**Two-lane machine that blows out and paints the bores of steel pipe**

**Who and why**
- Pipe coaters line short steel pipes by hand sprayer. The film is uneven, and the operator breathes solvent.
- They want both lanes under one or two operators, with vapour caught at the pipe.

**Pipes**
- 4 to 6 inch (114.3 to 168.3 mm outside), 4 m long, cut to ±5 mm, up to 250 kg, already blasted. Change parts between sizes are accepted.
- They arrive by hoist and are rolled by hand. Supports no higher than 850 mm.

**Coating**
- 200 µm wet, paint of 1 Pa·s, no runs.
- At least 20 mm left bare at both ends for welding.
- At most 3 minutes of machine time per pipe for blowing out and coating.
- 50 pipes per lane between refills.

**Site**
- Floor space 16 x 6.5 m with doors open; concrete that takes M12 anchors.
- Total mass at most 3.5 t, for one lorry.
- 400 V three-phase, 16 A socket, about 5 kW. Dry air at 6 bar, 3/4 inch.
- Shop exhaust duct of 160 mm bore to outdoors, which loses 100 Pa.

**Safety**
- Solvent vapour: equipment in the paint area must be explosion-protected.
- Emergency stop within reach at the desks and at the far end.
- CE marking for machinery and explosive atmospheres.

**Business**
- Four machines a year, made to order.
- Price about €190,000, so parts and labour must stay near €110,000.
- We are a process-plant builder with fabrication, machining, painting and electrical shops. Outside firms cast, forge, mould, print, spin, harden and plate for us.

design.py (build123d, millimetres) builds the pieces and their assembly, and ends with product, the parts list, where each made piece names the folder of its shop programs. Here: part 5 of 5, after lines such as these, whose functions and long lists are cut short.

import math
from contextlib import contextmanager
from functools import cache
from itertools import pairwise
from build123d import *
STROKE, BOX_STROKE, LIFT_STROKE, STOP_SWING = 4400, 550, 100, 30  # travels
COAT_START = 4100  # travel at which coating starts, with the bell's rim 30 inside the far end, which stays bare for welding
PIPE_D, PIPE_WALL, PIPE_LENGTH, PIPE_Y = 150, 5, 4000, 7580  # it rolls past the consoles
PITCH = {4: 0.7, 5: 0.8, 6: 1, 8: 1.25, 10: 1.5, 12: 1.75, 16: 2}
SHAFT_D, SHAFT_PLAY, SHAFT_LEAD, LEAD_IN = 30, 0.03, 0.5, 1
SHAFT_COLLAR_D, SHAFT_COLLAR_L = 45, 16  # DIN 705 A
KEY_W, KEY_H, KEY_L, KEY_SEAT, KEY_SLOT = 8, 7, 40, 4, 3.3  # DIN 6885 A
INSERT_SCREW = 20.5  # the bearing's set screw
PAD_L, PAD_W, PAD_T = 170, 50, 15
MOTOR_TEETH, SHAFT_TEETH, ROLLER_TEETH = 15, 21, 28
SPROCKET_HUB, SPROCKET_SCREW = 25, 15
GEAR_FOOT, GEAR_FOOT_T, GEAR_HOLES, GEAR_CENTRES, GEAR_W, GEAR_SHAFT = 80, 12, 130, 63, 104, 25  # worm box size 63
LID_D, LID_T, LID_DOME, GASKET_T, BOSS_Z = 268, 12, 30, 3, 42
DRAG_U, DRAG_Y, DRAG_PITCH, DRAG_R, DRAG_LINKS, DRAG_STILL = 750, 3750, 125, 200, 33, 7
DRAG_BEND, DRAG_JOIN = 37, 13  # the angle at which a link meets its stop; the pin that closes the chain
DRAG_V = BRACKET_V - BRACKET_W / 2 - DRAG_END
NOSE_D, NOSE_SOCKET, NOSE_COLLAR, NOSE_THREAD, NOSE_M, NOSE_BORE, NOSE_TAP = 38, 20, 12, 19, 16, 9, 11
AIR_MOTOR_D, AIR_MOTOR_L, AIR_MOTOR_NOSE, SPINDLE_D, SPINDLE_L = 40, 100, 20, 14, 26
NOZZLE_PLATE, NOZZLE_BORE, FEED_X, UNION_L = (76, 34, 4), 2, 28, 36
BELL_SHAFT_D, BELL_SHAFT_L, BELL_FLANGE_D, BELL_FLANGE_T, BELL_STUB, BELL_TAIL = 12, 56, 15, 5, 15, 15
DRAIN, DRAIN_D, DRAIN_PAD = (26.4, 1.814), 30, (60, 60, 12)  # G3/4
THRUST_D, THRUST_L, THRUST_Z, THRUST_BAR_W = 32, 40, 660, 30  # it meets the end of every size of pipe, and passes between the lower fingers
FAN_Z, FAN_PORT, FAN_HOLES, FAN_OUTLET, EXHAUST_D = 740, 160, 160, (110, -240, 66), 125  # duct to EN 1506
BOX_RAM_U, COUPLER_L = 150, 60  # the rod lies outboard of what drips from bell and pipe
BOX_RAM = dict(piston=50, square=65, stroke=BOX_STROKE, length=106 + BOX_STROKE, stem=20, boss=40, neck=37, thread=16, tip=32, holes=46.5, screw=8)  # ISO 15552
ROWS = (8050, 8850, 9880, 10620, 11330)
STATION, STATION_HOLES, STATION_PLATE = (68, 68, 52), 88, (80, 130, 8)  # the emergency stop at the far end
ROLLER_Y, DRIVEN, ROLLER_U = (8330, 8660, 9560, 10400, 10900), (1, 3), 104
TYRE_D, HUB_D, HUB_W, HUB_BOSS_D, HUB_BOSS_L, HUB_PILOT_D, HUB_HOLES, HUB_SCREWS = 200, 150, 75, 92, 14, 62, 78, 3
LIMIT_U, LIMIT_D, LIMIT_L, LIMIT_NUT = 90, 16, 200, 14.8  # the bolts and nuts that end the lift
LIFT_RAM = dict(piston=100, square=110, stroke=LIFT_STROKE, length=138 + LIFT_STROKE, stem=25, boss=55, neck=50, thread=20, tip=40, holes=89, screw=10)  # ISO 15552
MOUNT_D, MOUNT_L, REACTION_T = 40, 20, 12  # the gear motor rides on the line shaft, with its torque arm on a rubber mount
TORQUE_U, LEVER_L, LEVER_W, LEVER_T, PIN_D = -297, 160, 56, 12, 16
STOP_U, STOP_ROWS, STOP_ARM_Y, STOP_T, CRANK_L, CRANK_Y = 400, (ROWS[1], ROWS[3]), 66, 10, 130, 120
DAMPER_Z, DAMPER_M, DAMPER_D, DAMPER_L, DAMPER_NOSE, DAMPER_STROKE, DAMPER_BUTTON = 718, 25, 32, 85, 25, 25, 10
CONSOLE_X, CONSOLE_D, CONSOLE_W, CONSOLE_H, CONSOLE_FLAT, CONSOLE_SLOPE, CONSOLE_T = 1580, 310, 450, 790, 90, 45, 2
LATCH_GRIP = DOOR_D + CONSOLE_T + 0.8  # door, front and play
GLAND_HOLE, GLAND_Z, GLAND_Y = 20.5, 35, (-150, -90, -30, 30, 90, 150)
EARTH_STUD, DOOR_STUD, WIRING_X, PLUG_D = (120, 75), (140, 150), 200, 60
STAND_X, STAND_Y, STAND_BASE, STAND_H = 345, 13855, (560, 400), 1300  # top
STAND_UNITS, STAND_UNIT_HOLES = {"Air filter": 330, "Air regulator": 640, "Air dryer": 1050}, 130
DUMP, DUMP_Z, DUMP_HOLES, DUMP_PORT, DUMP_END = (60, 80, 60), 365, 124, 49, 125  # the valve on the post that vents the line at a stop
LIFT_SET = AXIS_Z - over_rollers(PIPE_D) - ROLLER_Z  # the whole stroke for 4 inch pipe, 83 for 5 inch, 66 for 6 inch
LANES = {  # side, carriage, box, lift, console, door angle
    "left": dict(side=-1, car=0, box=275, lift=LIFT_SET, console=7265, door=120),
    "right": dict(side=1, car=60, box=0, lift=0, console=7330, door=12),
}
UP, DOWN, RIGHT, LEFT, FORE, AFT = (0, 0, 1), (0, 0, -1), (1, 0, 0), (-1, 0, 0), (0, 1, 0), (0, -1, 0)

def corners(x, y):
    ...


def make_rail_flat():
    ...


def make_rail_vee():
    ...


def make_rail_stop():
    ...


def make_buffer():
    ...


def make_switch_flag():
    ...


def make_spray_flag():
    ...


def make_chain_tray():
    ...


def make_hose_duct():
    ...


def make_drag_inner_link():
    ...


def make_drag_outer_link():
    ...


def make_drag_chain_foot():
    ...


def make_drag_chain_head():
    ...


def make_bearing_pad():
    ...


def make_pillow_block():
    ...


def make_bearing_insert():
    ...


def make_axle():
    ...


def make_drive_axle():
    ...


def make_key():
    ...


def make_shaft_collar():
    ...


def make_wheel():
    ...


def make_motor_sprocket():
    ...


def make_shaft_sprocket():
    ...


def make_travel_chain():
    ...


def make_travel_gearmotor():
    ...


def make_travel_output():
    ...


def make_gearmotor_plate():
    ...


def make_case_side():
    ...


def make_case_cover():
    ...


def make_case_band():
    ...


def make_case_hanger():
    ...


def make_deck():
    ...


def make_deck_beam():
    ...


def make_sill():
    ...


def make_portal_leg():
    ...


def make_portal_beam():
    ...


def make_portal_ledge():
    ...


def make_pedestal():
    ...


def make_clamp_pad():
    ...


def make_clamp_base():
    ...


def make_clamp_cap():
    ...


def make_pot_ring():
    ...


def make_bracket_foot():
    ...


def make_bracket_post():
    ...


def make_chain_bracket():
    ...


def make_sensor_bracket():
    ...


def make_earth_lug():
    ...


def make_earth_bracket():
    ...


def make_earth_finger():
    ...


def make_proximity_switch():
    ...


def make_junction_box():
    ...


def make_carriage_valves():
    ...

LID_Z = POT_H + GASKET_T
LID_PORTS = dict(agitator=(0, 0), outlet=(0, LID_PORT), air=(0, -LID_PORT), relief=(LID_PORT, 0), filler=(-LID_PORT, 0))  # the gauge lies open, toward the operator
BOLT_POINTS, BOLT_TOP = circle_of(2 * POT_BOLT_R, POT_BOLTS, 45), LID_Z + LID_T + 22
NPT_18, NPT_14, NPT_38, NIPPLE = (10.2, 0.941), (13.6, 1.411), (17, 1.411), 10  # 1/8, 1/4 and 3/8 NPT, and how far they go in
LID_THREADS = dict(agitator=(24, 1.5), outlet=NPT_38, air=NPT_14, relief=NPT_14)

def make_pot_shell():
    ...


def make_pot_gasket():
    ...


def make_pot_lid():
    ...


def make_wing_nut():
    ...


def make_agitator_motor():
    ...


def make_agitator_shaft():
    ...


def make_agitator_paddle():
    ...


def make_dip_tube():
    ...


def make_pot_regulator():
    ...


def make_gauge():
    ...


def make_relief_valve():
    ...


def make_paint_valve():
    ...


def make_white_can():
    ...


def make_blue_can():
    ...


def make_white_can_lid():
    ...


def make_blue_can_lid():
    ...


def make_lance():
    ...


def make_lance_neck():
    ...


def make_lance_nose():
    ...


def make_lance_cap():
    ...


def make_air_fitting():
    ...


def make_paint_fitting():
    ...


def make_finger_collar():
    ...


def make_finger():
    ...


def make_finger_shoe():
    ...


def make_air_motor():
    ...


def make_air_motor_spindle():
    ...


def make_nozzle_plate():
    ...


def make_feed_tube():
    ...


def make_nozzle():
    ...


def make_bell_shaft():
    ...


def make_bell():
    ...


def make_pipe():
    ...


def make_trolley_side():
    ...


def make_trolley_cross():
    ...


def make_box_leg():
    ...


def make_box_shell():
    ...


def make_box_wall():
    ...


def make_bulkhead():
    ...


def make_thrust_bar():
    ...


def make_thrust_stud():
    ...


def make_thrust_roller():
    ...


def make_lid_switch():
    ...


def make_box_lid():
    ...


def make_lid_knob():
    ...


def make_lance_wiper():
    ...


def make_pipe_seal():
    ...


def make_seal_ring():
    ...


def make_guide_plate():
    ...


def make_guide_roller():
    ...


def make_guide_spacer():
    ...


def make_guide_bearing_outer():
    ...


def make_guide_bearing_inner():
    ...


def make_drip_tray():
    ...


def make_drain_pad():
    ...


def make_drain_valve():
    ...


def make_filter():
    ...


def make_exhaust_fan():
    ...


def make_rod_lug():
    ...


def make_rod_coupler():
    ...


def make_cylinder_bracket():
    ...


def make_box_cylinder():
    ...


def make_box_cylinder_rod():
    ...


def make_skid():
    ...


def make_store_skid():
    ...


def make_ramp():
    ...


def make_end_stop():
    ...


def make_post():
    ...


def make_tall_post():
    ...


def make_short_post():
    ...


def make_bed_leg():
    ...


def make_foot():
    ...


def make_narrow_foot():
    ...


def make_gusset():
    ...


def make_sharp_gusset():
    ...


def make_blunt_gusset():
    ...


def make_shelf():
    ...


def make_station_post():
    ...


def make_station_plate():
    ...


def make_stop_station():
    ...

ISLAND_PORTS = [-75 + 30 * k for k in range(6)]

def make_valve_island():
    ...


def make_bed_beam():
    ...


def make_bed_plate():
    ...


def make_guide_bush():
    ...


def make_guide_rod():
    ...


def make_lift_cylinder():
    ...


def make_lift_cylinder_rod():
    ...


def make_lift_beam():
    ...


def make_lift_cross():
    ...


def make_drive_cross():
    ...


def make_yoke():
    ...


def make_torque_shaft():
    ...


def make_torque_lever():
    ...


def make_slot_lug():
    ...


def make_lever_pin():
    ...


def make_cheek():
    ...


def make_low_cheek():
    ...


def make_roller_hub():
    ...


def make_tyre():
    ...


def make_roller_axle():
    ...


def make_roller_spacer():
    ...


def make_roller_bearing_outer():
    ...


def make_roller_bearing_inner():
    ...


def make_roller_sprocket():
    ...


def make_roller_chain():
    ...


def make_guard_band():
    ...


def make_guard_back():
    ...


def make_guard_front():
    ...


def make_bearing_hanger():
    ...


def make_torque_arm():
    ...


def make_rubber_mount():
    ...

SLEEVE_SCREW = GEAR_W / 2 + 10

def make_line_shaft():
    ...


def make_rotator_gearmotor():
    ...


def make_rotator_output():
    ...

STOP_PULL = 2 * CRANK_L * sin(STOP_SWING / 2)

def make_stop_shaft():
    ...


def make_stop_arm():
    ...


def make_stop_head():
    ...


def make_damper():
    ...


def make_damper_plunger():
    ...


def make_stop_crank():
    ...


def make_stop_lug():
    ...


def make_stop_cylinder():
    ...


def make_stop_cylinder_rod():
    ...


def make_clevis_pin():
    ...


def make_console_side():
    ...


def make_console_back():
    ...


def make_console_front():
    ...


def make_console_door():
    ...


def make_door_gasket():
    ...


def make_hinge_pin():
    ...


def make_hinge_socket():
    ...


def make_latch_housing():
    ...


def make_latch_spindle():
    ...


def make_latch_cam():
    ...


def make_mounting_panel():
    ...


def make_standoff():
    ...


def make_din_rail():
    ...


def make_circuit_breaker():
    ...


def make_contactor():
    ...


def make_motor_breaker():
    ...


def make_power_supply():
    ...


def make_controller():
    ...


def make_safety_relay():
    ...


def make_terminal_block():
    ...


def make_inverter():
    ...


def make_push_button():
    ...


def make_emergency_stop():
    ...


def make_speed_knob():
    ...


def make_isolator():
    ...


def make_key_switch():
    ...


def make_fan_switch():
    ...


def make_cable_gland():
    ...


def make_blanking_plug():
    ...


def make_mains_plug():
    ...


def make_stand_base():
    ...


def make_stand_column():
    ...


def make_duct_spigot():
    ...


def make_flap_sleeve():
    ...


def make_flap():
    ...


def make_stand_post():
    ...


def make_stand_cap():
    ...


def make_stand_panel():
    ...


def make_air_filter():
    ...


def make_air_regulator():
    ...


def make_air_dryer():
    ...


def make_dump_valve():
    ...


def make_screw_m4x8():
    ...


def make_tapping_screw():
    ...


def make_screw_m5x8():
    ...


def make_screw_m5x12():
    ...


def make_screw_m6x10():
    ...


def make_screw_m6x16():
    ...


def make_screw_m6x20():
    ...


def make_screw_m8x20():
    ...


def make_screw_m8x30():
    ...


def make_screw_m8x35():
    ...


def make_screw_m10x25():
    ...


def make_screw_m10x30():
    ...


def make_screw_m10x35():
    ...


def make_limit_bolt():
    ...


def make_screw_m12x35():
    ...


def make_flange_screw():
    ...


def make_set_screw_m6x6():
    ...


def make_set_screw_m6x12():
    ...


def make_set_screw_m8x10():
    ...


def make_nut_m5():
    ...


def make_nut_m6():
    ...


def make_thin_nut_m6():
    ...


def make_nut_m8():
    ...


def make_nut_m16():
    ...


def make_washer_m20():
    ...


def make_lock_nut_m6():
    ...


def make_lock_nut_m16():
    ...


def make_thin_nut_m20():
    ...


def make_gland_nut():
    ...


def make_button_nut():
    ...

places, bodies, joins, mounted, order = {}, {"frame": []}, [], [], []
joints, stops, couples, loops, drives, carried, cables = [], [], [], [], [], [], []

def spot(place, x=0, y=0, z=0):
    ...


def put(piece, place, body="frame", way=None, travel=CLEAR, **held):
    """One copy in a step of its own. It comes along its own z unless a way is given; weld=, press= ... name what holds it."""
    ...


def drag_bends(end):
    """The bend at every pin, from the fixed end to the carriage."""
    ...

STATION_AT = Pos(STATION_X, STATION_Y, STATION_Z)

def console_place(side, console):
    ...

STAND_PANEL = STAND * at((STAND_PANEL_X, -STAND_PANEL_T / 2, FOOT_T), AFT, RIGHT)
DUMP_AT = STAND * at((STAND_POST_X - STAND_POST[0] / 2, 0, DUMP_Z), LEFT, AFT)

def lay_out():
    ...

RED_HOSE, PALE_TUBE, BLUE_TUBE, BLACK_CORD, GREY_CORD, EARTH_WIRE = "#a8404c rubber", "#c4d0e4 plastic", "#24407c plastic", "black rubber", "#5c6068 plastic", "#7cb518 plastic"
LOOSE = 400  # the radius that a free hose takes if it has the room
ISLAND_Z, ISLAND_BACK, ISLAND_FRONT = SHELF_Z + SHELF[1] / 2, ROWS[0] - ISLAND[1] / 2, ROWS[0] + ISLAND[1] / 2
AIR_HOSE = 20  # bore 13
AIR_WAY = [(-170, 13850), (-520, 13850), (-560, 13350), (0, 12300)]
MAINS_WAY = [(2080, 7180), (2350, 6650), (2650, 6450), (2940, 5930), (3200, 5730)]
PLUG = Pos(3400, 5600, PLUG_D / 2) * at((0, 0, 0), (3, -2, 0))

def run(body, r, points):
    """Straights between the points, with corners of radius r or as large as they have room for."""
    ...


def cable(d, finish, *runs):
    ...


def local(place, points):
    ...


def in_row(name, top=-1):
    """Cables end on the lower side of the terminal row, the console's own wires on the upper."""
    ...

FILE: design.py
def wire_line(left, right):
    """Mains, the cable between the consoles and the air supply."""
    cable(12, BLACK_CORD, run("frame", 60, left[:-1] + right[-2::-1]))
    here, end, x = console_place(1, LANES["right"]["console"]), in_row("mains"), WIRING_X - 30
    inside = local(here, [end, (x, *end[1:]), (x, GLAND_Y[0], GLAND_Z), (CONSOLE_D + 60, GLAND_Y[0], GLAND_Z)])
    cable(12, BLACK_CORD, run("frame", 40, inside[:3])[:-1], run("frame", LOOSE, inside[1:] + [(*p, 6) for p in MAINS_WAY] + local(PLUG, [(0, 0, -80), (0, 0, 0)]))[1:])
    put("Mains plug", PLUG, way=UP)
    low, middle, high = STAND_UNITS.values()
    for way, a, b in ((1, low, high), (-1, high, middle)):
        cable(AIR_HOSE, BLACK_CORD, run("frame", LOOSE, local(STAND_PANEL, [(way * out, z, 55) for out, z in ((54, a), (123, a), (123, b), (54, b))])))
    outlet = local(STAND_PANEL, [(54, middle, 55), (123, middle, 55), (123, middle - 20, 200), (-215, middle - 40, 200)])
    inlet, vented = (local(DUMP_AT, [(0, way * y, DUMP[2] / 2) for y in (DUMP_PORT, 200)]) for way in (1, -1))
    cable(AIR_HOSE, BLACK_CORD, run("frame", 80, outlet + inlet[::-1]))
    floor = [(x, y, AIR_HOSE / 2) for x, y in AIR_WAY]
    rise = [(0, ROWS[-1], AIR_HOSE / 2), (0, ISLAND_BACK - 90, AIR_HOSE / 2), (0, ISLAND_BACK - 90, ISLAND_Z + 20), (0, ISLAND_BACK, ISLAND_Z + 20)]
    cable(AIR_HOSE, BLACK_CORD, run("frame", LOOSE, vented + floor + rise[:1]), run("frame", 80, rise)[1:])
    coil, x = local(DUMP_AT, [(out, 0, DUMP_END - 25) for out in (22, 90)]), ISLAND_PORTS[0] + 15
    cable(5, GREY_CORD, run("frame", 30, [*coil, (*coil[1][:2], 2.5), (x, STAND_Y - 1200, 2.5), (x, ISLAND_FRONT + 130, 2.5), (x, ISLAND_FRONT + 130, ISLAND_Z + 20), (x, ISLAND_FRONT, ISLAND_Z + 20)]))
    switch = local(STAND_PANEL, [(0, middle, 100), (0, middle, 150), (0, 0, 330)])
    x = ISLAND_PORTS[0] - 10
    cable(5, GREY_CORD, run("frame", 30, [*switch, (x, STAND_Y - 1200, 2.5), (x, ISLAND_FRONT + 130, 2.5), (x, ISLAND_FRONT + 130, ISLAND_Z + 20), (x, ISLAND_FRONT, ISLAND_Z + 20)]))
    button = spot(STATION_AT, -STATION[0] / 2, 0, STATION[2] / 2)
    cable(6, GREY_CORD, run("frame", 30, [button, (-x, *button[1:]), (-x, button[1], 3), (-x, ISLAND_FRONT + 130, 3), (-x, ISLAND_FRONT + 130, ISLAND_Z + 20), (-x, ISLAND_FRONT, ISLAND_Z + 20)]))


def at_work():
    def carriage(lane, travel):
        home = LANES[lane]["car"] + DRAG_V
        bends = zip(drag_bends(home), drag_bends(home + travel))
        return {f"{lane} carriage": travel, **{f"{lane} pin {k}": round(b - a, 6) for k, (a, b) in enumerate(bends) if DRAG_STILL <= k != DRAG_JOIN}}

    stride, turn, closing, outward = 100, 20, 5, 14
    inward = COAT_START // stride
    moves = [{"left box": (BOX_STROKE - LANES["left"]["box"]) * k / closing, "right lift": LIFT_SET * k / closing, "right stop ram": STOP_PULL * k / closing} for k in range(1, closing + 1)]
    for k in range(1, inward + outward + 1):
        painting, rolled, ready = max(k - inward, 0), turn * k * SHAFT_TEETH / ROLLER_TEETH, min(k / closing, 1)
        move = carriage("left", (k - 2 * painting) * stride) | carriage("right", painting * stride) | {"right box": BOX_STROKE * ready, "right stop ram": STOP_PULL * (1 - ready)}
        move |= {f"{lane} {name}": turn * k for lane in LANES for name in ("line shaft", "agitator 1", "agitator 2")} | {"left spin head": 160 * painting}
        moves.append(move | {"pipe.turn": -rolled * TYRE_D / PIPE_D, "left thrust roller": -rolled * TYRE_D / THRUST_D} | {f"left roller {n + 1}a": rolled for n in DRIVEN})
    return [{"move": move, "seconds": 0.1, "steady": True} for move in moves]


# ================================================================ parts list
BLUE, DEEP_BLUE, GREY_GREEN, STEEL = "#2068b8 paint", "#1a4690 paint", "#66787a paint", "mild steel S235"
MADE = {
    (STEEL, BLUE): ["Rail flat", "Rail vee", "Rail stop", "Switch flag", "Deck", "Deck beam", "Sill", "Bearing pad", "Gearmotor plate", "Sensor bracket", "Portal leg", "Portal beam", "Portal ledge",
                    "Pedestal", "Clamp pad", "Pot ring", "Bracket foot", "Bracket post", "Chain bracket", "Spray flag", "Case hanger"],
    (STEEL, DEEP_BLUE): ["Trolley side", "Trolley cross", "Rod lug", "Box leg", "Box shell", "Box wall", "Guide plate", "Cylinder bracket", "Skid", "Store skid", "Ramp", "End stop", "Post",
                         "Tall post", "Short post", "Foot", "Narrow foot", "Gusset", "Sharp gusset", "Blunt gusset", "Shelf", "Bed leg", "Bed beam", "Bed plate", "Lift beam", "Lift cross",
                         "Yoke", "Cheek", "Slot lug", "Torque shaft", "Torque lever", "Stop shaft", "Stop arm", "Stop crank", "Stop lug", "Stand base", "Stand column", "Stand post", "Stand cap",
                         "Stop head", "Drive cross", "Bearing hanger", "Torque arm", "Guard back", "Guard band", "Guard front", "Earth bracket", "Bulkhead", "Thrust bar", "Drain pad",
                         "Station plate", "Station post", "Duct spigot", "Low cheek"],
    (STEEL, "#eeeef2 paint"): ["Box lid"],
    (STEEL, "#b9c8dc paint"): ["Stand panel"],
    (STEEL, "#15181f paint"): ["Seal ring", "Case side", "Case band", "Case cover"],
    (STEEL, "#7d6562 paint"): ["Hose duct", "Chain tray"],
    (STEEL, "blackened steel"): ["Roller hub", "Roller spacer"],
    ("steel DC01", GREY_GREEN): ["Console side", "Console back", "Console front", "Console door"],
    ("galvanised steel DX51D", "zinc steel"): ["Mounting panel"],
    ("steel C45", "steel"): ["Axle", "Drive axle", "Line shaft", "Roller axle", "Guide rod"],
    ("steel C45", BLUE): ["Wheel"],
    ("stainless steel 304", "stainless steel"): ["Lance", "Lance neck", "Lance nose", "Nozzle plate", "Feed tube", "Bell shaft", "Guide spacer", "Drip tray"],
    ("stainless spring steel 301", "stainless steel"): ["Finger", "Earth finger"],
    ("PA12", "white plastic"): ["Finger shoe"],
    ("aluminium 6061-T6", "aluminium"): ["Lance cap", "Finger collar", "Bell"],
    ("aluminium 6061-T6", BLUE): ["Clamp base", "Clamp cap"],
    ("phosphor bronze", "bronze"): ["Guide bush"],
    ("acetal (POM)", "white plastic"): ["Guide roller"],
    ("rubber NBR", "black rubber"): ["Lance wiper", "Pipe seal"],
}


def thread(d, start, end, male=False, pitch=None):
    return {"male": male, "d": d, "pitch": pitch or PITCH[d], "from": list(start), "to": list(end)}


def stud(d, length, pitch=None):
    return [thread(d, (0, 0, 0), (0, 0, -length), True, pitch)]


def nipple(size, z=0):
    return [thread(size[0], (0, 0, z), (0, 0, z - NIPPLE), True, size[1])]


def tapped(d, points, start, end, pitch=None):
    return [thread(d, (x, y, start), (x, y, end), pitch=pitch) for x, y in points]


def bought(name, finish, material="steel", grams=None, threads=None, **more):
    return {"bought": name, "finish": finish, "material": material, **({"grams": grams} if grams else {}), **({"threads": threads} if threads else {}), **more}


def cylinder_parts(piece, ram, grams):
    name, neck = f"air cylinder ISO 15552, bore {ram['piston']}, stroke {ram['stroke']}, 10 bar, with flow controls and Ex reed switches", ram["neck"]
    return {piece: bought(name, "aluminium", "aluminium", grams[0], tapped(ram["screw"], corners(ram["holes"], ram["holes"]), 0, -20)),
            f"{piece} rod": bought(name, "chrome", "steel", grams[1], [thread(ram["thread"], (0, 0, neck), (0, 0, neck + ram["tip"]), True, 1.5)])}


AGITATOR = "geared air motor 0.2 kW for a pot agitator, 15:1, Ex, with needle valve and PTFE packing gland"
DRAG = "steel drag chain 120 x 50, pitch 125, bend radius 200"
BLOCK = "pillow block bearing UCP206"
TRAVEL = "worm gear motor 400 V 0.75 kW, 25:1, Ex, with spring-applied brake and 1024-pulse encoder"
ROTATOR = "worm gear motor 400 V 0.75 kW, 30:1, Ex, hollow shaft 30"
SPINNER = "vane air motor 0.35 kW, 16500 rpm, Ex"
STOP_CYLINDER = "air cylinder, bore 40, stroke 80, 10 bar, with rear clevis, rod fork and Ex reed switches"
DAMPER = "hydraulic shock absorber M25x1.5, stroke 25, 130 J, return spring 9 N, with side-load adaptor"
THRUST = "sealed stainless track roller 32 x 40 on an M12 stud"
LATCH = "quarter-turn latch with lockable wing knob and friction seal"
FLAP = f"non-return flap for duct {EXHAUST_D}, non-sparking"
ONE = [(0, 0)]
FORK = tapped(10, ONE, -STOP_T / 2 - 0.3, -15)
OPERATOR = stud(22, 14, 1)
BOUGHT = {
    "Buffer": bought("rubber buffer 50 x 40 with M10 stud", "black rubber", "rubber", 80, stud(10, 12)),
    **{f"Drag {part}": bought(DRAG, "#d8d4dc paint", grams=700) for part in ("inner link", "outer link", "chain foot", "chain head")},
    "Pillow block": bought(BLOCK, BLUE, "cast iron", 1100),
    "Bearing insert": bought(BLOCK, "steel", grams=200, threads=[thread(6, (-21, 0, INSERT_SCREW), (-SHAFT_D / 2, 0, INSERT_SCREW))]),
    "Flange screw": bought("serrated flange screw DIN 6921 M12x30", "zinc steel", threads=stud(12, 30)),
    "Key": bought("parallel key DIN 6885 A 8 x 7 x 40", "steel"),
    "Shaft sprocket": bought(f"sprocket 08B-1, {SHAFT_TEETH} teeth, bore 30", "blackened steel", threads=[thread(8, (30, 0, SPROCKET_SCREW), (SHAFT_D / 2 + KEY_SLOT, 0, SPROCKET_SCREW))]),
    "Motor sprocket": bought(f"sprocket 08B-1, {MOTOR_TEETH} teeth, bore 25", "blackened steel", threads=[thread(8, (24, 0, SPROCKET_SCREW), (GEAR_SHAFT / 2 + KEY_SLOT, 0, SPROCKET_SCREW))]),
    "Roller sprocket": bought(f"plate sprocket 08B-1, {ROLLER_TEETH} teeth", "zinc steel"),
    "Travel chain": bought("roller chain 08B-1, 70 links", "blackened steel", grams=600),
    "Roller chain": bought("roller chain 08B-1, 74 links", "blackened steel", grams=650),
    "Travel gearmotor": bought(TRAVEL, DEEP_BLUE, "aluminium", 23000),
    "Travel output": bought(TRAVEL, "steel", grams=2000),
    "Rotator gearmotor": bought(ROTATOR, DEEP_BLUE, "aluminium", 19000),
    "Rotator output": bought(ROTATOR, "steel", threads=[thread(6, (-22.5, 0, SLEEVE_SCREW), (-SHAFT_D / 2, 0, SLEEVE_SCREW))]),
    "Proximity switch": bought("inductive proximity sensor M18, 12 mm range, 24 V, make and break outputs, Ex, with lock nut", "nickel", "brass", 60, stud(18, 25, 1)),
    "Junction box": bought("terminal box IP65, Ex e, with 24 terminals and a grommeted cable entry with strain relief", "#8f9ca6 paint", "aluminium", 700),
    "Carriage valves": bought("solenoid valve block, 8 valves 3/2 normally closed, 24 V 8 W, Ex m, with a regulator and gauge on the spin head's valve", "aluminium", "aluminium", 1400),
    "Valve island": bought("solenoid valve island, 6 valves 5/3 with pilot checks, 24 V 12 W, Ex m, with through terminals for the switches", "aluminium", "aluminium", 2400),
    "Pot shell": bought("stainless pressure pot 15 l, 7 bar, with four swing bolts", "polished stainless steel", "stainless steel 304",
                        threads=[thread(10, (x, y, BOLT_TOP), (x, y, LID_Z), True) for x, y in BOLT_POINTS]),
    "Pot gasket": bought("FKM lid gasket for a 15 l pressure pot", "black rubber", "rubber FKM"),
    "Pot lid": bought("lid of a 15 l pressure pot, with filler cap", "polished stainless steel", "stainless steel 304",
                      threads=[thread(d, (*LID_PORTS[port], BOSS_Z), (*LID_PORTS[port], BOSS_Z - NIPPLE - 3), pitch=pitch) for port, (d, pitch) in LID_THREADS.items()]),
    "Wing nut": bought("wing nut DIN 315 M10", "zinc steel", threads=tapped(10, ONE, 0, 12)),
    "Agitator motor": bought(AGITATOR, "aluminium", "aluminium", 3200, nipple(LID_THREADS["agitator"], BOSS_Z)),
    "Agitator shaft": bought(AGITATOR, "stainless steel", "stainless steel 304"),
    "Agitator paddle": bought("propeller 120, bore 14", "stainless steel", "stainless steel 304", threads=[thread(6, (-13, 0, 0), (-7, 0, 0))]),
    "Dip tube": bought("dip tube with ball valve, 3/8 NPT", "stainless steel", "stainless steel 304", threads=nipple(NPT_38, BOSS_Z)),
    "Relief valve": bought("relief valve 7 bar, 1/4 NPT", "brass", "brass", threads=nipple(NPT_14)),
    "Pot regulator": bought("air regulator 0 to 7 bar, 1/4 NPT", "black paint", "aluminium", threads=[*nipple(NPT_14), *tapped(NPT_18[0], ONE, 58, 50, NPT_18[1])]),
    "Gauge": bought("pressure gauge 40, 10 bar, 1/8 NPT", "white paint", grams=70, threads=stud(NPT_18[0], 7, NPT_18[1])),
    "Paint valve": bought("air-piloted paint valve 3/8, spring closed, with strainer", "stainless steel", "stainless steel 304", 1300),
    "Air fitting": bought("push-in fitting M10x1 with O-ring, for 8 mm tube", "nickel", "brass", threads=stud(10, 8, 1)),
    "Paint fitting": bought("compression fitting M6 female with 0.5 bar check valve, for 8 mm tube", "stainless steel", "stainless steel 304", threads=tapped(6, ONE, 8, 0)),
    "Air motor": bought(SPINNER, "stainless steel", "stainless steel 304", 550, [*tapped(NOSE_M, ONE, 0, NOSE_THREAD + 3, 1.5), thread(AIR_MOTOR_NOSE, (0, 0, AIR_MOTOR_L), (0, 0, AIR_MOTOR_L + 16), True, 1.5)]),
    "Air motor spindle": bought(SPINNER, "steel", grams=120, threads=tapped(8, ONE, AIR_MOTOR_L + SPINDLE_L, AIR_MOTOR_L + SPINDLE_L - BELL_STUB - 3)),
    "Nozzle": bought(f"nozzle {NOZZLE_BORE} mm, M4", "stainless steel", "stainless steel 304", threads=stud(4, 4)),
    "Lid knob": bought("mushroom knob 40 with M8 stud", "black plastic", "bakelite", 45, stud(8, 12)),
    "Filter": bought("paint-stop filter cassette 500 x 350 with plenum frame and magnet strips", "#d9e2d0 plastic", "PP", 900),
    "Drain valve": bought("ball valve G3/4 with lever", "nickel", "brass", threads=nipple(DRAIN)),
    "Lid switch": bought("inductive safety sensor, two channels, 24 V, Ex", "#c8ccd0 plastic", "PA6", 60),
    "Stop station": bought("emergency stop button in its box, two contacts, 24 V, Ex", "#d01818 plastic", "PA6", 300),
    "Thrust stud": bought(THRUST, "stainless steel", "stainless steel 420", threads=stud(12, PAD_T)),
    "Thrust roller": bought(THRUST, "stainless steel", "stainless steel 420"),
    "Damper": bought(DAMPER, "blackened steel", grams=380, threads=stud(DAMPER_M, DAMPER_L, 1.5)),
    "Damper plunger": bought(DAMPER, "chrome", grams=120),
    "Rod coupler": bought("self-aligning rod coupler M16x1.5, 2 mm and 4 degrees", "zinc steel",
                          threads=[*tapped(16, ONE, 0, BOX_RAM["tip"] + 3, 1.5), thread(16, (0, 0, COUPLER_L), (0, 0, COUPLER_L + BOX_RAM["tip"]), True, 1.5)]),
    "Rubber mount": bought("rubber-metal mount 40 x 20, M8 stud and M8 socket", "black rubber", "rubber", 70, [*stud(8, 10), *tapped(8, ONE, MOUNT_L, MOUNT_L - 10)]),
    "Shaft collar": bought("shaft collar DIN 705 A 30", "zinc steel", threads=[thread(8, (SHAFT_COLLAR_D / 2, 0, SHAFT_COLLAR_L / 2), (SHAFT_D / 2, 0, SHAFT_COLLAR_L / 2))]),
    "Earth lug": bought("toothed ring lug M6 for 4 mm2, angled", "nickel", "copper"),
    "Door gasket": bought("self-adhesive foam gasket 10 x 24", "black rubber", "foam", 60),
    "Exhaust fan": bought("centrifugal fan 400 V 550 W 1.4 A, 500 m3/h at 1050 Pa, Ex, with thermal cut-out, flow switch and hose spigot", "#14181e paint", grams=16000,
                          threads=tapped(6, corners(FAN_HOLES, FAN_HOLES), 0, 15)),
    "Flap sleeve": bought(FLAP, "zinc steel"),
    "Flap": bought(FLAP, "aluminium", "aluminium"),
    "Dump valve": bought("solenoid dump and soft-start valve 3/4, 3/2 normally closed, 24 V 3 W, Ex m, with silencer", "#20242a paint", "aluminium", 1100),
    **cylinder_parts("Box cylinder", BOX_RAM, (1900, 1100)),
    **cylinder_parts("Lift cylinder", LIFT_RAM, (4200, 1500)),
    "Stop cylinder": bought(STOP_CYLINDER, "aluminium", "aluminium", 1600, FORK),
    "Stop cylinder rod": bought(STOP_CYLINDER, "chrome", grams=400, threads=FORK),
    "Clevis pin": bought("shoulder screw ISO 7379 12 x 21, M10", "blackened steel", threads=stud(10, 9)),
    "Lever pin": bought("shoulder screw ISO 7379 16 x 14, M12", "blackened steel", threads=stud(12, LEVER_T)),
    "Tyre": bought("stretch-on polyurethane tyre 200 x 75 for a 150 hub", "#14161c plastic", "TPU", 1900),
    "Hinge pin": bought("weld-on hinge 16 x 80", GREY_GREEN),
    "Hinge socket": bought("weld-on hinge 16 x 80", GREY_GREEN),
    "Latch housing": bought(LATCH, "chrome", "zinc", threads=stud(20, 18, 1.5)),
    "Latch spindle": bought(LATCH, "black paint", "zinc", threads=tapped(6, ONE, -LATCH_GRIP, -10)),
    "Latch cam": bought("latch cam 45", "zinc steel"),
    "DIN rail": bought("top-hat rail 35 x 7.5, EN 60715", "zinc steel"),
    "Circuit breaker": bought("circuit breaker, 3 poles, 400 V 10 A", "#e4e4e0 plastic", "PA6", 380),
    "Contactor": bought("contactor 400 V 18 A, coil 24 V", "#50555a plastic", "PA6", 480),
    "Motor breaker": bought("motor-protection breaker, 3 poles, 400 V, 1 to 1.6 A, set to 1.4 A, phase-failure sensitive, for Ex motors", "#50555a plastic", "PA6", 280),
    "Power supply": bought("power supply 400 V to 24 V 120 W", "#9aa0a6 plastic", "PC", 650),
    "Controller": bought("PLC 24 V 8 W, 24 inputs, 24 outputs, 2 analogue inputs and outputs, encoder input", "#3c4650 plastic", "PC", 480),
    "Safety relay": bought("configurable two-channel safety relay 24 V 8 W, 20 inputs, 8 safe outputs of 2 A", "#e8c420 plastic", "PA6", 600),
    "Terminal block": bought("terminal row with earth terminals", "#a8acae plastic", "PA6", 250),
    "Inverter": bought("inverter 400 V 0.75 kW 2.3 A with safe torque off and brake output", "#30343a plastic", "PC", 1200),
    "Push button": bought("push button 22 mm, 24 V", "#1f9d48 plastic", "PA6", 40, OPERATOR),
    "Emergency stop": bought("emergency stop button 22 mm, two contacts", "#d01818 plastic", "PA6", 60, OPERATOR),
    "Key switch": bought("key switch 22 mm, spring return, two contacts, 24 V", "black plastic", "PA6", 70, OPERATOR),
    "Fan switch": bought("selector switch 22 mm, off and on, 24 V", "black plastic", "PA6", 40, OPERATOR),
    "Speed knob": bought("potentiometer 22 mm, 10 k", "black plastic", "PA6", 40, OPERATOR),
    "Isolator": bought("main switch 22 mm, 3 poles, 400 V 20 A", "#e8c420 plastic", "PA6", 120, OPERATOR),
    "Button nut": bought("ring nut M22x1", "black plastic", "PA6", threads=tapped(22, ONE, 0, 6, 1)),
    "Cable gland": bought("cable gland M20x1.5", "nickel", "brass", threads=stud(20, 10, 1.5)),
    "Blanking plug": bought("blanking plug M20x1.5", "nickel", "brass", threads=stud(20, 10, 1.5)),
    "Mains plug": bought("plug IEC 60309, 400 V 16 A, 5 pins", "#b8282c plastic", "PA6"),
    "Gland nut": bought("lock nut M20x1.5", "nickel", "brass", threads=tapped(20, ONE, 0, 5, 1.5)),
    "Air filter": bought("air filter 3/4 with water trap", "#20242a paint", "aluminium", 1300),
    "Air regulator": bought("air regulator 3/4 with shut-off and Ex pressure switch", "#20242a paint", "aluminium", 1400),
    "Air dryer": bought("membrane air dryer 3/4", "aluminium", "aluminium", 2200),
    "Pipe": bought("steel pipe 150 x 5", "#b9b6c0 paint", prop=True),
    "White can": bought("paint can 3 l", "white paint", grams=3500, prop=True),
    "Blue can": bought("paint can 1 gallon", "#1c4f96 paint", grams=5000, prop=True),
    "White can lid": bought("lid of a paint can 3 l", "#26242a paint", grams=60, prop=True),
    "Blue can lid": bought("lid of a paint can 1 gallon", "#9aa0ac paint", grams=80, prop=True),
}
STANDARD = {"Screw M4x8": "ISO7380 M4x8", "Nut M5": "ISO4032 M5", "Nut M6": "ISO4032 M6", "Nut M8": "ISO4032 M8", "Thin nut M6": "ISO4035 M6", "Lock nut M6": "ISO7040 M6", "Lock nut M16": "ISO10511 M16x1.5", "Thin nut M20": "ISO4035 M20x1.5",
            "Limit bolt": f"ISO4017 M{LIMIT_D}x{LIMIT_L}", "Nut M16": "ISO4032 M16", "Washer M20": "ISO7089 M20",
            "Tapping screw": "TAPPING 4.2x9.5", "Standoff": "STANDOFF M6x20", "Guide bearing outer": "BEARING 6200", "Guide bearing inner": "BEARING 6200", "Roller bearing outer": "BEARING 6205", "Roller bearing inner": "BEARING 6205"}


def parts_list():
    pieces = {name: {"folder": name.lower().replace(" ", "_"), "material": material, "finish": finish} for (material, finish), names in MADE.items() for name in names}
    pieces["Earth finger"]["flexible"] = True
    for name in places:
        if name in BOUGHT:
            pieces[name] = BOUGHT[name]
        elif name not in pieces:
            pieces[name] = {"bought": STANDARD.get(name) or ("ISO4026 " if name.startswith("Set") else "ISO4762 ") + name.split()[-1]}
    return pieces


if __name__ == "__main__":
    lay_out()
    assembly = Compound(children=[
        *[place * make_rail_flat() for place in places["Rail flat"]],  # Rail flat
        *[place * make_rail_vee() for place in places["Rail vee"]],  # Rail vee
        *[place * make_rail_stop() for place in places["Rail stop"]],  # Rail stop
        *[place * make_switch_flag() for place in places["Switch flag"]],  # Switch flag

        *[place * make_buffer() for place in places["Buffer"]],  # Buffer
        *[place * make_hose_duct() for place in places["Hose duct"]],  # Hose duct
        *[place * make_cylinder_bracket() for place in places["Cylinder bracket"]],  # Cylinder bracket
        *[place * make_box_cylinder() for place in places["Box cylinder"]],  # Box cylinder
        *[place * make_box_cylinder_rod() for place in places["Box cylinder rod"]],  # Box cylinder rod
        *[place * make_screw_m8x20() for place in places["Screw M8x20"]],  # Screw M8x20
        *[place * make_narrow_foot() for place in places["Narrow foot"]],  # Narrow foot
        *[place * make_bed_leg() for place in places["Bed leg"]],  # Bed leg
        *[place * make_bed_beam() for place in places["Bed beam"]],  # Bed beam
        *[place * make_bed_plate() for place in places["Bed plate"]],  # Bed plate
        *[place * make_lift_cylinder() for place in places["Lift cylinder"]],  # Lift cylinder
        *[place * make_lift_cylinder_rod() for place in places["Lift cylinder rod"]],  # Lift cylinder rod
        *[place * make_screw_m10x35() for place in places["Screw M10x35"]],  # Screw M10x35
        *[place * make_guide_bush() for place in places["Guide bush"]],  # Guide bush
        *[place * make_screw_m6x20() for place in places["Screw M6x20"]],  # Screw M6x20
        *[place * make_torque_shaft() for place in places["Torque shaft"]],  # Torque shaft
        *[place * make_torque_lever() for place in places["Torque lever"]],  # Torque lever
        *[place * make_pillow_block() for place in places["Pillow block"]],  # Pillow block
        *[place * make_bearing_insert() for place in places["Bearing insert"]],  # Bearing insert
        *[place * make_set_screw_m6x6() for place in places["Set screw M6x6"]],  # Set screw M6x6
        *[place * make_flange_screw() for place in places["Flange screw"]],  # Flange screw
        *[place * make_lift_beam() for place in places["Lift beam"]],  # Lift beam
        *[place * make_lift_cross() for place in places["Lift cross"]],  # Lift cross
        *[place * make_gearmotor_plate() for place in places["Gearmotor plate"]],  # Gearmotor plate
        *[place * make_yoke() for place in places["Yoke"]],  # Yoke
        *[place * make_cheek() for place in places["Cheek"]],  # Cheek
        *[place * make_slot_lug() for place in places["Slot lug"]],  # Slot lug
        *[place * make_bearing_pad() for place in places["Bearing pad"]],  # Bearing pad
        *[place * make_guide_rod() for place in places["Guide rod"]],  # Guide rod
        *[place * make_screw_m12x35() for place in places["Screw M12x35"]],  # Screw M12x35
        *[place * make_roller_hub() for place in places["Roller hub"]],  # Roller hub
        *[place * make_tyre() for place in places["Tyre"]],  # Tyre
        *[place * make_roller_axle() for place in places["Roller axle"]],  # Roller axle
        *[place * make_roller_bearing_outer() for place in places["Roller bearing outer"]],  # Roller bearing outer
        *[place * make_roller_bearing_inner() for place in places["Roller bearing inner"]],  # Roller bearing inner
        *[place * make_roller_spacer() for place in places["Roller spacer"]],  # Roller spacer
        *[place * make_roller_sprocket() for place in places["Roller sprocket"]],  # Roller sprocket
        *[place * make_screw_m6x16() for place in places["Screw M6x16"]],  # Screw M6x16
        *[place * make_line_shaft() for place in places["Line shaft"]],  # Line shaft
        *[place * make_key() for place in places["Key"]],  # Key
        *[place * make_rotator_gearmotor() for place in places["Rotator gearmotor"]],  # Rotator gearmotor
        *[place * make_rotator_output() for place in places["Rotator output"]],  # Rotator output
        *[place * make_shaft_sprocket() for place in places["Shaft sprocket"]],  # Shaft sprocket
        *[place * make_set_screw_m8x10() for place in places["Set screw M8x10"]],  # Set screw M8x10
        *[place * make_screw_m10x25() for place in places["Screw M10x25"]],  # Screw M10x25
        *[place * make_roller_chain() for place in places["Roller chain"]],  # Roller chain
        *[place * make_thin_nut_m20() for place in places["Thin nut M20"]],  # Thin nut M20
        *[place * make_lever_pin() for place in places["Lever pin"]],  # Lever pin
        *[place * make_stop_shaft() for place in places["Stop shaft"]],  # Stop shaft
        *[place * make_stop_crank() for place in places["Stop crank"]],  # Stop crank
        *[place * make_stop_arm() for place in places["Stop arm"]],  # Stop arm
        *[place * make_skid() for place in places["Skid"]],  # Skid
        *[place * make_ramp() for place in places["Ramp"]],  # Ramp
        *[place * make_end_stop() for place in places["End stop"]],  # End stop
        *[place * make_tall_post() for place in places["Tall post"]],  # Tall post
        *[place * make_foot() for place in places["Foot"]],  # Foot
        *[place * make_sharp_gusset() for place in places["Sharp gusset"]],  # Sharp gusset
        *[place * make_short_post() for place in places["Short post"]],  # Short post
        *[place * make_blunt_gusset() for place in places["Blunt gusset"]],  # Blunt gusset
        *[place * make_post() for place in places["Post"]],  # Post
        *[place * make_shelf() for place in places["Shelf"]],  # Shelf
        *[place * make_store_skid() for place in places["Store skid"]],  # Store skid
        *[place * make_gusset() for place in places["Gusset"]],  # Gusset
        *[place * make_stop_lug() for place in places["Stop lug"]],  # Stop lug
        *[place * make_valve_island() for place in places["Valve island"]],  # Valve island
        *[place * make_screw_m6x10() for place in places["Screw M6x10"]],  # Screw M6x10
        *[place * make_stand_base() for place in places["Stand base"]],  # Stand base
        *[place * make_stand_column() for place in places["Stand column"]],  # Stand column
        *[place * make_stand_post() for place in places["Stand post"]],  # Stand post
        *[place * make_stand_panel() for place in places["Stand panel"]],  # Stand panel
        *[place * make_stand_cap() for place in places["Stand cap"]],  # Stand cap
        *[place * make_air_filter() for place in places["Air filter"]],  # Air filter
        *[place * make_air_regulator() for place in places["Air regulator"]],  # Air regulator
        *[place * make_air_dryer() for place in places["Air dryer"]],  # Air dryer
        *[place * make_stop_cylinder() for place in places["Stop cylinder"]],  # Stop cylinder
        *[place * make_stop_cylinder_rod() for place in places["Stop cylinder rod"]],  # Stop cylinder rod
        *[place * make_clevis_pin() for place in places["Clevis pin"]],  # Clevis pin
        *[place * make_trolley_side() for place in places["Trolley side"]],  # Trolley side
        *[place * make_trolley_cross() for place in places["Trolley cross"]],  # Trolley cross
        *[place * make_rod_lug() for place in places["Rod lug"]],  # Rod lug
        *[place * make_box_leg() for place in places["Box leg"]],  # Box leg
        *[place * make_box_shell() for place in places["Box shell"]],  # Box shell
        *[place * make_guide_plate() for place in places["Guide plate"]],  # Guide plate
        *[place * make_box_wall() for place in places["Box wall"]],  # Box wall
        *[place * make_axle() for place in places["Axle"]],  # Axle
        *[place * make_wheel() for place in places["Wheel"]],  # Wheel
        *[place * make_guide_roller() for place in places["Guide roller"]],  # Guide roller
        *[place * make_guide_bearing_outer() for place in places["Guide bearing outer"]],  # Guide bearing outer
        *[place * make_guide_bearing_inner() for place in places["Guide bearing inner"]],  # Guide bearing inner
        *[place * make_guide_spacer() for place in places["Guide spacer"]],  # Guide spacer
        *[place * make_screw_m10x30() for place in places["Screw M10x30"]],  # Screw M10x30
        *[place * make_lance_wiper() for place in places["Lance wiper"]],  # Lance wiper
        *[place * make_seal_ring() for place in places["Seal ring"]],  # Seal ring
        *[place * make_lock_nut_m6() for place in places["Lock nut M6"]],  # Lock nut M6
        *[place * make_pipe_seal() for place in places["Pipe seal"]],  # Pipe seal
        *[place * make_drip_tray() for place in places["Drip tray"]],  # Drip tray
        *[place * make_exhaust_fan() for place in places["Exhaust fan"]],  # Exhaust fan
        *[place * make_filter() for place in places["Filter"]],  # Filter
        *[place * make_lock_nut_m16() for place in places["Lock nut M16"]],  # Lock nut M16
        *[place * make_deck() for place in places["Deck"]],  # Deck
        *[place * make_deck_beam() for place in places["Deck beam"]],  # Deck beam
        *[place * make_sill() for place in places["Sill"]],  # Sill
        *[place * make_sensor_bracket() for place in places["Sensor bracket"]],  # Sensor bracket
        *[place * make_portal_leg() for place in places["Portal leg"]],  # Portal leg
        *[place * make_portal_beam() for place in places["Portal beam"]],  # Portal beam
        *[place * make_pedestal() for place in places["Pedestal"]],  # Pedestal
        *[place * make_clamp_pad() for place in places["Clamp pad"]],  # Clamp pad
        *[place * make_pot_ring() for place in places["Pot ring"]],  # Pot ring
        *[place * make_bracket_foot() for place in places["Bracket foot"]],  # Bracket foot
        *[place * make_bracket_post() for place in places["Bracket post"]],  # Bracket post
        *[place * make_chain_bracket() for place in places["Chain bracket"]],  # Chain bracket
        *[place * make_drive_axle() for place in places["Drive axle"]],  # Drive axle
        *[place * make_travel_gearmotor() for place in places["Travel gearmotor"]],  # Travel gearmotor
        *[place * make_travel_output() for place in places["Travel output"]],  # Travel output
        *[place * make_motor_sprocket() for place in places["Motor sprocket"]],  # Motor sprocket
        *[place * make_travel_chain() for place in places["Travel chain"]],  # Travel chain
        *[place * make_proximity_switch() for place in places["Proximity switch"]],  # Proximity switch
        *[place * make_chain_tray() for place in places["Chain tray"]],  # Chain tray
        *[place * make_drag_chain_foot() for place in places["Drag chain foot"]],  # Drag chain foot
        *[place * make_drag_inner_link() for place in places["Drag inner link"]],  # Drag inner link
        *[place * make_drag_outer_link() for place in places["Drag outer link"]],  # Drag outer link
        *[place * make_drag_chain_head() for place in places["Drag chain head"]],  # Drag chain head
        *[place * make_clamp_base() for place in places["Clamp base"]],  # Clamp base
        *[place * make_screw_m8x30() for place in places["Screw M8x30"]],  # Screw M8x30
        *[place * make_lance() for place in places["Lance"]],  # Lance
        *[place * make_lance_neck() for place in places["Lance neck"]],  # Lance neck
        *[place * make_clamp_cap() for place in places["Clamp cap"]],  # Clamp cap
        *[place * make_screw_m8x35() for place in places["Screw M8x35"]],  # Screw M8x35
        *[place * make_lance_cap() for place in places["Lance cap"]],  # Lance cap
        *[place * make_set_screw_m6x12() for place in places["Set screw M6x12"]],  # Set screw M6x12
        *[place * make_air_fitting() for place in places["Air fitting"]],  # Air fitting
        *[place * make_finger_collar() for place in places["Finger collar"]],  # Finger collar
        *[place * make_finger() for place in places["Finger"]],  # Finger
        *[place * make_screw_m4x8() for place in places["Screw M4x8"]],  # Screw M4x8
        *[place * make_lance_nose() for place in places["Lance nose"]],  # Lance nose
        *[place * make_air_motor() for place in places["Air motor"]],  # Air motor
        *[place * make_air_motor_spindle() for place in places["Air motor spindle"]],  # Air motor spindle
        *[place * make_nozzle_plate() for place in places["Nozzle plate"]],  # Nozzle plate
        *[place * make_feed_tube() for place in places["Feed tube"]],  # Feed tube
        *[place * make_thin_nut_m6() for place in places["Thin nut M6"]],  # Thin nut M6
        *[place * make_nozzle() for place in places["Nozzle"]],  # Nozzle
        *[place * make_paint_fitting() for place in places["Paint fitting"]],  # Paint fitting
        *[place * make_bell_shaft() for place in places["Bell shaft"]],  # Bell shaft
        *[place * make_bell() for place in places["Bell"]],  # Bell
        *[place * make_box_lid() for place in places["Box lid"]],  # Box lid
        *[place * make_lid_knob() for place in places["Lid knob"]],  # Lid knob
        *[place * make_nut_m8() for place in places["Nut M8"]],  # Nut M8
        *[place * make_paint_valve() for place in places["Paint valve"]],  # Paint valve
        *[place * make_junction_box() for place in places["Junction box"]],  # Junction box
        *[place * make_screw_m5x8() for place in places["Screw M5x8"]],  # Screw M5x8
        *[place * make_carriage_valves() for place in places["Carriage valves"]],  # Carriage valves
        *[place * make_screw_m5x12() for place in places["Screw M5x12"]],  # Screw M5x12
        *[place * make_pot_shell() for place in places["Pot shell"]],  # Pot shell
        *[place * make_pot_gasket() for place in places["Pot gasket"]],  # Pot gasket
        *[place * make_pot_lid() for place in places["Pot lid"]],  # Pot lid
        *[place * make_dip_tube() for place in places["Dip tube"]],  # Dip tube
        *[place * make_relief_valve() for place in places["Relief valve"]],  # Relief valve
        *[place * make_pot_regulator() for place in places["Pot regulator"]],  # Pot regulator
        *[place * make_gauge() for place in places["Gauge"]],  # Gauge
        *[place * make_agitator_motor() for place in places["Agitator motor"]],  # Agitator motor
        *[place * make_agitator_shaft() for place in places["Agitator shaft"]],  # Agitator shaft
        *[place * make_agitator_paddle() for place in places["Agitator paddle"]],  # Agitator paddle
        *[place * make_wing_nut() for place in places["Wing nut"]],  # Wing nut
        *[place * make_console_back() for place in places["Console back"]],  # Console back
        *[place * make_console_front() for place in places["Console front"]],  # Console front
        *[place * make_console_side() for place in places["Console side"]],  # Console side
        *[place * make_hinge_pin() for place in places["Hinge pin"]],  # Hinge pin
        *[place * make_standoff() for place in places["Standoff"]],  # Standoff
        *[place * make_cable_gland() for place in places["Cable gland"]],  # Cable gland
        *[place * make_gland_nut() for place in places["Gland nut"]],  # Gland nut
        *[place * make_earth_lug() for place in places["Earth lug"]],  # Earth lug
        *[place * make_nut_m6() for place in places["Nut M6"]],  # Nut M6
        *[place * make_blanking_plug() for place in places["Blanking plug"]],  # Blanking plug
        *[place * make_speed_knob() for place in places["Speed knob"]],  # Speed knob
        *[place * make_button_nut() for place in places["Button nut"]],  # Button nut
        *[place * make_isolator() for place in places["Isolator"]],  # Isolator
        *[place * make_push_button() for place in places["Push button"]],  # Push button
        *[place * make_emergency_stop() for place in places["Emergency stop"]],  # Emergency stop
        *[place * make_mounting_panel() for place in places["Mounting panel"]],  # Mounting panel
        *[place * make_din_rail() for place in places["DIN rail"]],  # DIN rail
        *[place * make_nut_m5() for place in places["Nut M5"]],  # Nut M5
        *[place * make_circuit_breaker() for place in places["Circuit breaker"]],  # Circuit breaker
        *[place * make_contactor() for place in places["Contactor"]],  # Contactor
        *[place * make_power_supply() for place in places["Power supply"]],  # Power supply
        *[place * make_controller() for place in places["Controller"]],  # Controller
        *[place * make_safety_relay() for place in places["Safety relay"]],  # Safety relay
        *[place * make_terminal_block() for place in places["Terminal block"]],  # Terminal block
        *[place * make_inverter() for place in places["Inverter"]],  # Inverter
        *[place * make_console_door() for place in places["Console door"]],  # Console door
        *[place * make_hinge_socket() for place in places["Hinge socket"]],  # Hinge socket
        *[place * make_latch_housing() for place in places["Latch housing"]],  # Latch housing
        *[place * make_latch_spindle() for place in places["Latch spindle"]],  # Latch spindle
        *[place * make_latch_cam() for place in places["Latch cam"]],  # Latch cam
        *[place * make_shaft_collar() for place in places["Shaft collar"]],  # Shaft collar
        *[place * make_portal_ledge() for place in places["Portal ledge"]],  # Portal ledge
        *[place * make_rod_coupler() for place in places["Rod coupler"]],  # Rod coupler
        *[place * make_washer_m20() for place in places["Washer M20"]],  # Washer M20
        *[place * make_limit_bolt() for place in places["Limit bolt"]],  # Limit bolt
        *[place * make_nut_m16() for place in places["Nut M16"]],  # Nut M16
        *[place * make_drive_cross() for place in places["Drive cross"]],  # Drive cross
        *[place * make_bearing_hanger() for place in places["Bearing hanger"]],  # Bearing hanger
        *[place * make_earth_bracket() for place in places["Earth bracket"]],  # Earth bracket
        *[place * make_rubber_mount() for place in places["Rubber mount"]],  # Rubber mount
        *[place * make_torque_arm() for place in places["Torque arm"]],  # Torque arm
        *[place * make_guard_back() for place in places["Guard back"]],  # Guard back
        *[place * make_guard_band() for place in places["Guard band"]],  # Guard band
        *[place * make_guard_front() for place in places["Guard front"]],  # Guard front
        *[place * make_stop_head() for place in places["Stop head"]],  # Stop head
        *[place * make_damper() for place in places["Damper"]],  # Damper
        *[place * make_damper_plunger() for place in places["Damper plunger"]],  # Damper plunger
        *[place * make_station_plate() for place in places["Station plate"]],  # Station plate
        *[place * make_station_post() for place in places["Station post"]],  # Station post
        *[place * make_stop_station() for place in places["Stop station"]],  # Stop station
        *[place * make_duct_spigot() for place in places["Duct spigot"]],  # Duct spigot
        *[place * make_bulkhead() for place in places["Bulkhead"]],  # Bulkhead
        *[place * make_drain_pad() for place in places["Drain pad"]],  # Drain pad
        *[place * make_drain_valve() for place in places["Drain valve"]],  # Drain valve
        *[place * make_thrust_bar() for place in places["Thrust bar"]],  # Thrust bar
        *[place * make_thrust_stud() for place in places["Thrust stud"]],  # Thrust stud
        *[place * make_thrust_roller() for place in places["Thrust roller"]],  # Thrust roller
        *[place * make_lid_switch() for place in places["Lid switch"]],  # Lid switch
        *[place * make_door_gasket() for place in places["Door gasket"]],  # Door gasket
        *[place * make_spray_flag() for place in places["Spray flag"]],  # Spray flag
        *[place * make_case_hanger() for place in places["Case hanger"]],  # Case hanger
        *[place * make_case_side() for place in places["Case side"]],  # Case side
        *[place * make_case_band() for place in places["Case band"]],  # Case band
        *[place * make_case_cover() for place in places["Case cover"]],  # Case cover
        *[place * make_finger_shoe() for place in places["Finger shoe"]],  # Finger shoe
        *[place * make_tapping_screw() for place in places["Tapping screw"]],  # Tapping screw
        *[place * make_earth_finger() for place in places["Earth finger"]],  # Earth finger
        *[place * make_low_cheek() for place in places["Low cheek"]],  # Low cheek
        *[place * make_flap_sleeve() for place in places["Flap sleeve"]],  # Flap sleeve
        *[place * make_flap() for place in places["Flap"]],  # Flap
        *[place * make_dump_valve() for place in places["Dump valve"]],  # Dump valve
        *[place * make_motor_breaker() for place in places["Motor breaker"]],  # Motor breaker
        *[place * make_key_switch() for place in places["Key switch"]],  # Key switch
        *[place * make_fan_switch() for place in places["Fan switch"]],  # Fan switch
        *[place * make_mains_plug() for place in places["Mains plug"]],  # Mains plug
        *[place * make_pipe() for place in places["Pipe"]],  # Pipe
        *[place * make_white_can() for place in places["White can"]],  # White can
        *[place * make_white_can_lid() for place in places["White can lid"]],  # White can lid
        *[place * make_blue_can() for place in places["Blue can"]],  # Blue can
        *[place * make_blue_can_lid() for place in places["Blue can lid"]],  # Blue can lid
    ])
    product = {
        "name": "Twin-lane internal pipe lance system",
        "yearly": 4,
        "pieces": parts_list(),
        "bodies": bodies,
        "joins": joins,
        "joints": joints,
        "stops": stops,
        "couples": couples,
        "loops": loops,
        "drives": drives,
        "tools": [{"on": f"Bell-{k}", "at": spot(place), "payload_kg": 0.1} for k, place in enumerate(places["Bell"], 1)] + carried,
        # Supply: 400 V 3~ 16 A by the plug to the right console, and on to the left one; shop air at 6 bar to the free port of the stand's filter. In each console:
        #   400 V 10 A, breaker 1 and contactor 1: inverter 1 (2.3 A) -> travel motor and its brake, by the 12 mm cable in the drag chain;
        #                                          inverter 2 (2.3 A) -> rotator motor, by the 10 mm cable under the rack
        #   400 V 10 A, breaker 2: the power supply; motor breaker (1.4 A) and contactor 2 -> exhaust fan (1.4 A), by the 9 mm cable
        #   24 V 5 A, power supply: the PLC's logic and the safety relay. The PLC's outputs and all valves have their 24 V from the safety relay.
        #   To the terminal row, and from there to PLC and safety relay: encoder, home, overtravel and spray switches and the eight carriage valves
        #     (pots, agitators, paint valves, blow-out, spin head) by the 11 mm cable in the drag chain; island valves (box, lift, stop), dump valve,
        #     reed switches, pipe sensor, pressure switch, lid switch and the far stop button by the 9 mm cable to the island; the fan's flow switch
        #     and thermal cut-out by the fan's cable. Start, stop and speed knobs go to the PLC's inputs by 4 mm leads.
        #   Emergency stop, on two channels: the desk's button, the far button, the lid switch, the overtravel switch, and the other console's relay by
        #     the 12 mm link. The relay drops contactor 1 and takes the torque off both inverters and the 24 V off brake, PLC outputs and valves; the dump
        #     valve, in series through both relays, vents the line. The lift holds on its check valves, the fan runs on. The third push button resets it.
        #   Back-off: while the key switch is held, the relay ignores the overtravel switch alone, and the PLC jogs only away from that end, at 20 mm/s.
        #   Spray: the valves of spin head and paint have an output of their own, which is dead while the spray switch is over its flag (the bell's rim
        #     is out of the far end) or the exhaust doesn't flow. The PLC also asks for a pipe sensed, the lift up and the box forward.
        #   Fan: contactor 2 holds only with the fan switch on, the lid on and the thermal cut-out closed.
        #   Turning: after coating, the PLC keeps the rotator running for a time that can be set, with the lift up and the box forward.
        #   Earth: from the plug to the terminal row, the case's stud and the door's strap; a core in each motor cable earths motors, carriage and box,
        #     and through the carriage the pots and the lance; a wire from the island's earth core earths the lift, and its finger the raised pipe.
        "cables": cables,
        "order": order,
        "show": at_work(),
        "stands": False,
        "mounted": mounted,  # by M12 floor anchors, which are set on site
        "spec": {
            "grams": 3_000_000,
            "volts": 400,
            "watts": 5000,
            "flows": [{"of": "paint", "bar": 6, "in": spot(places["Feed tube"][0], z=2), "out": spot(places["Nozzle"][0], z=6), "bore": 0.9 * NOZZLE_BORE}],
        },
    }
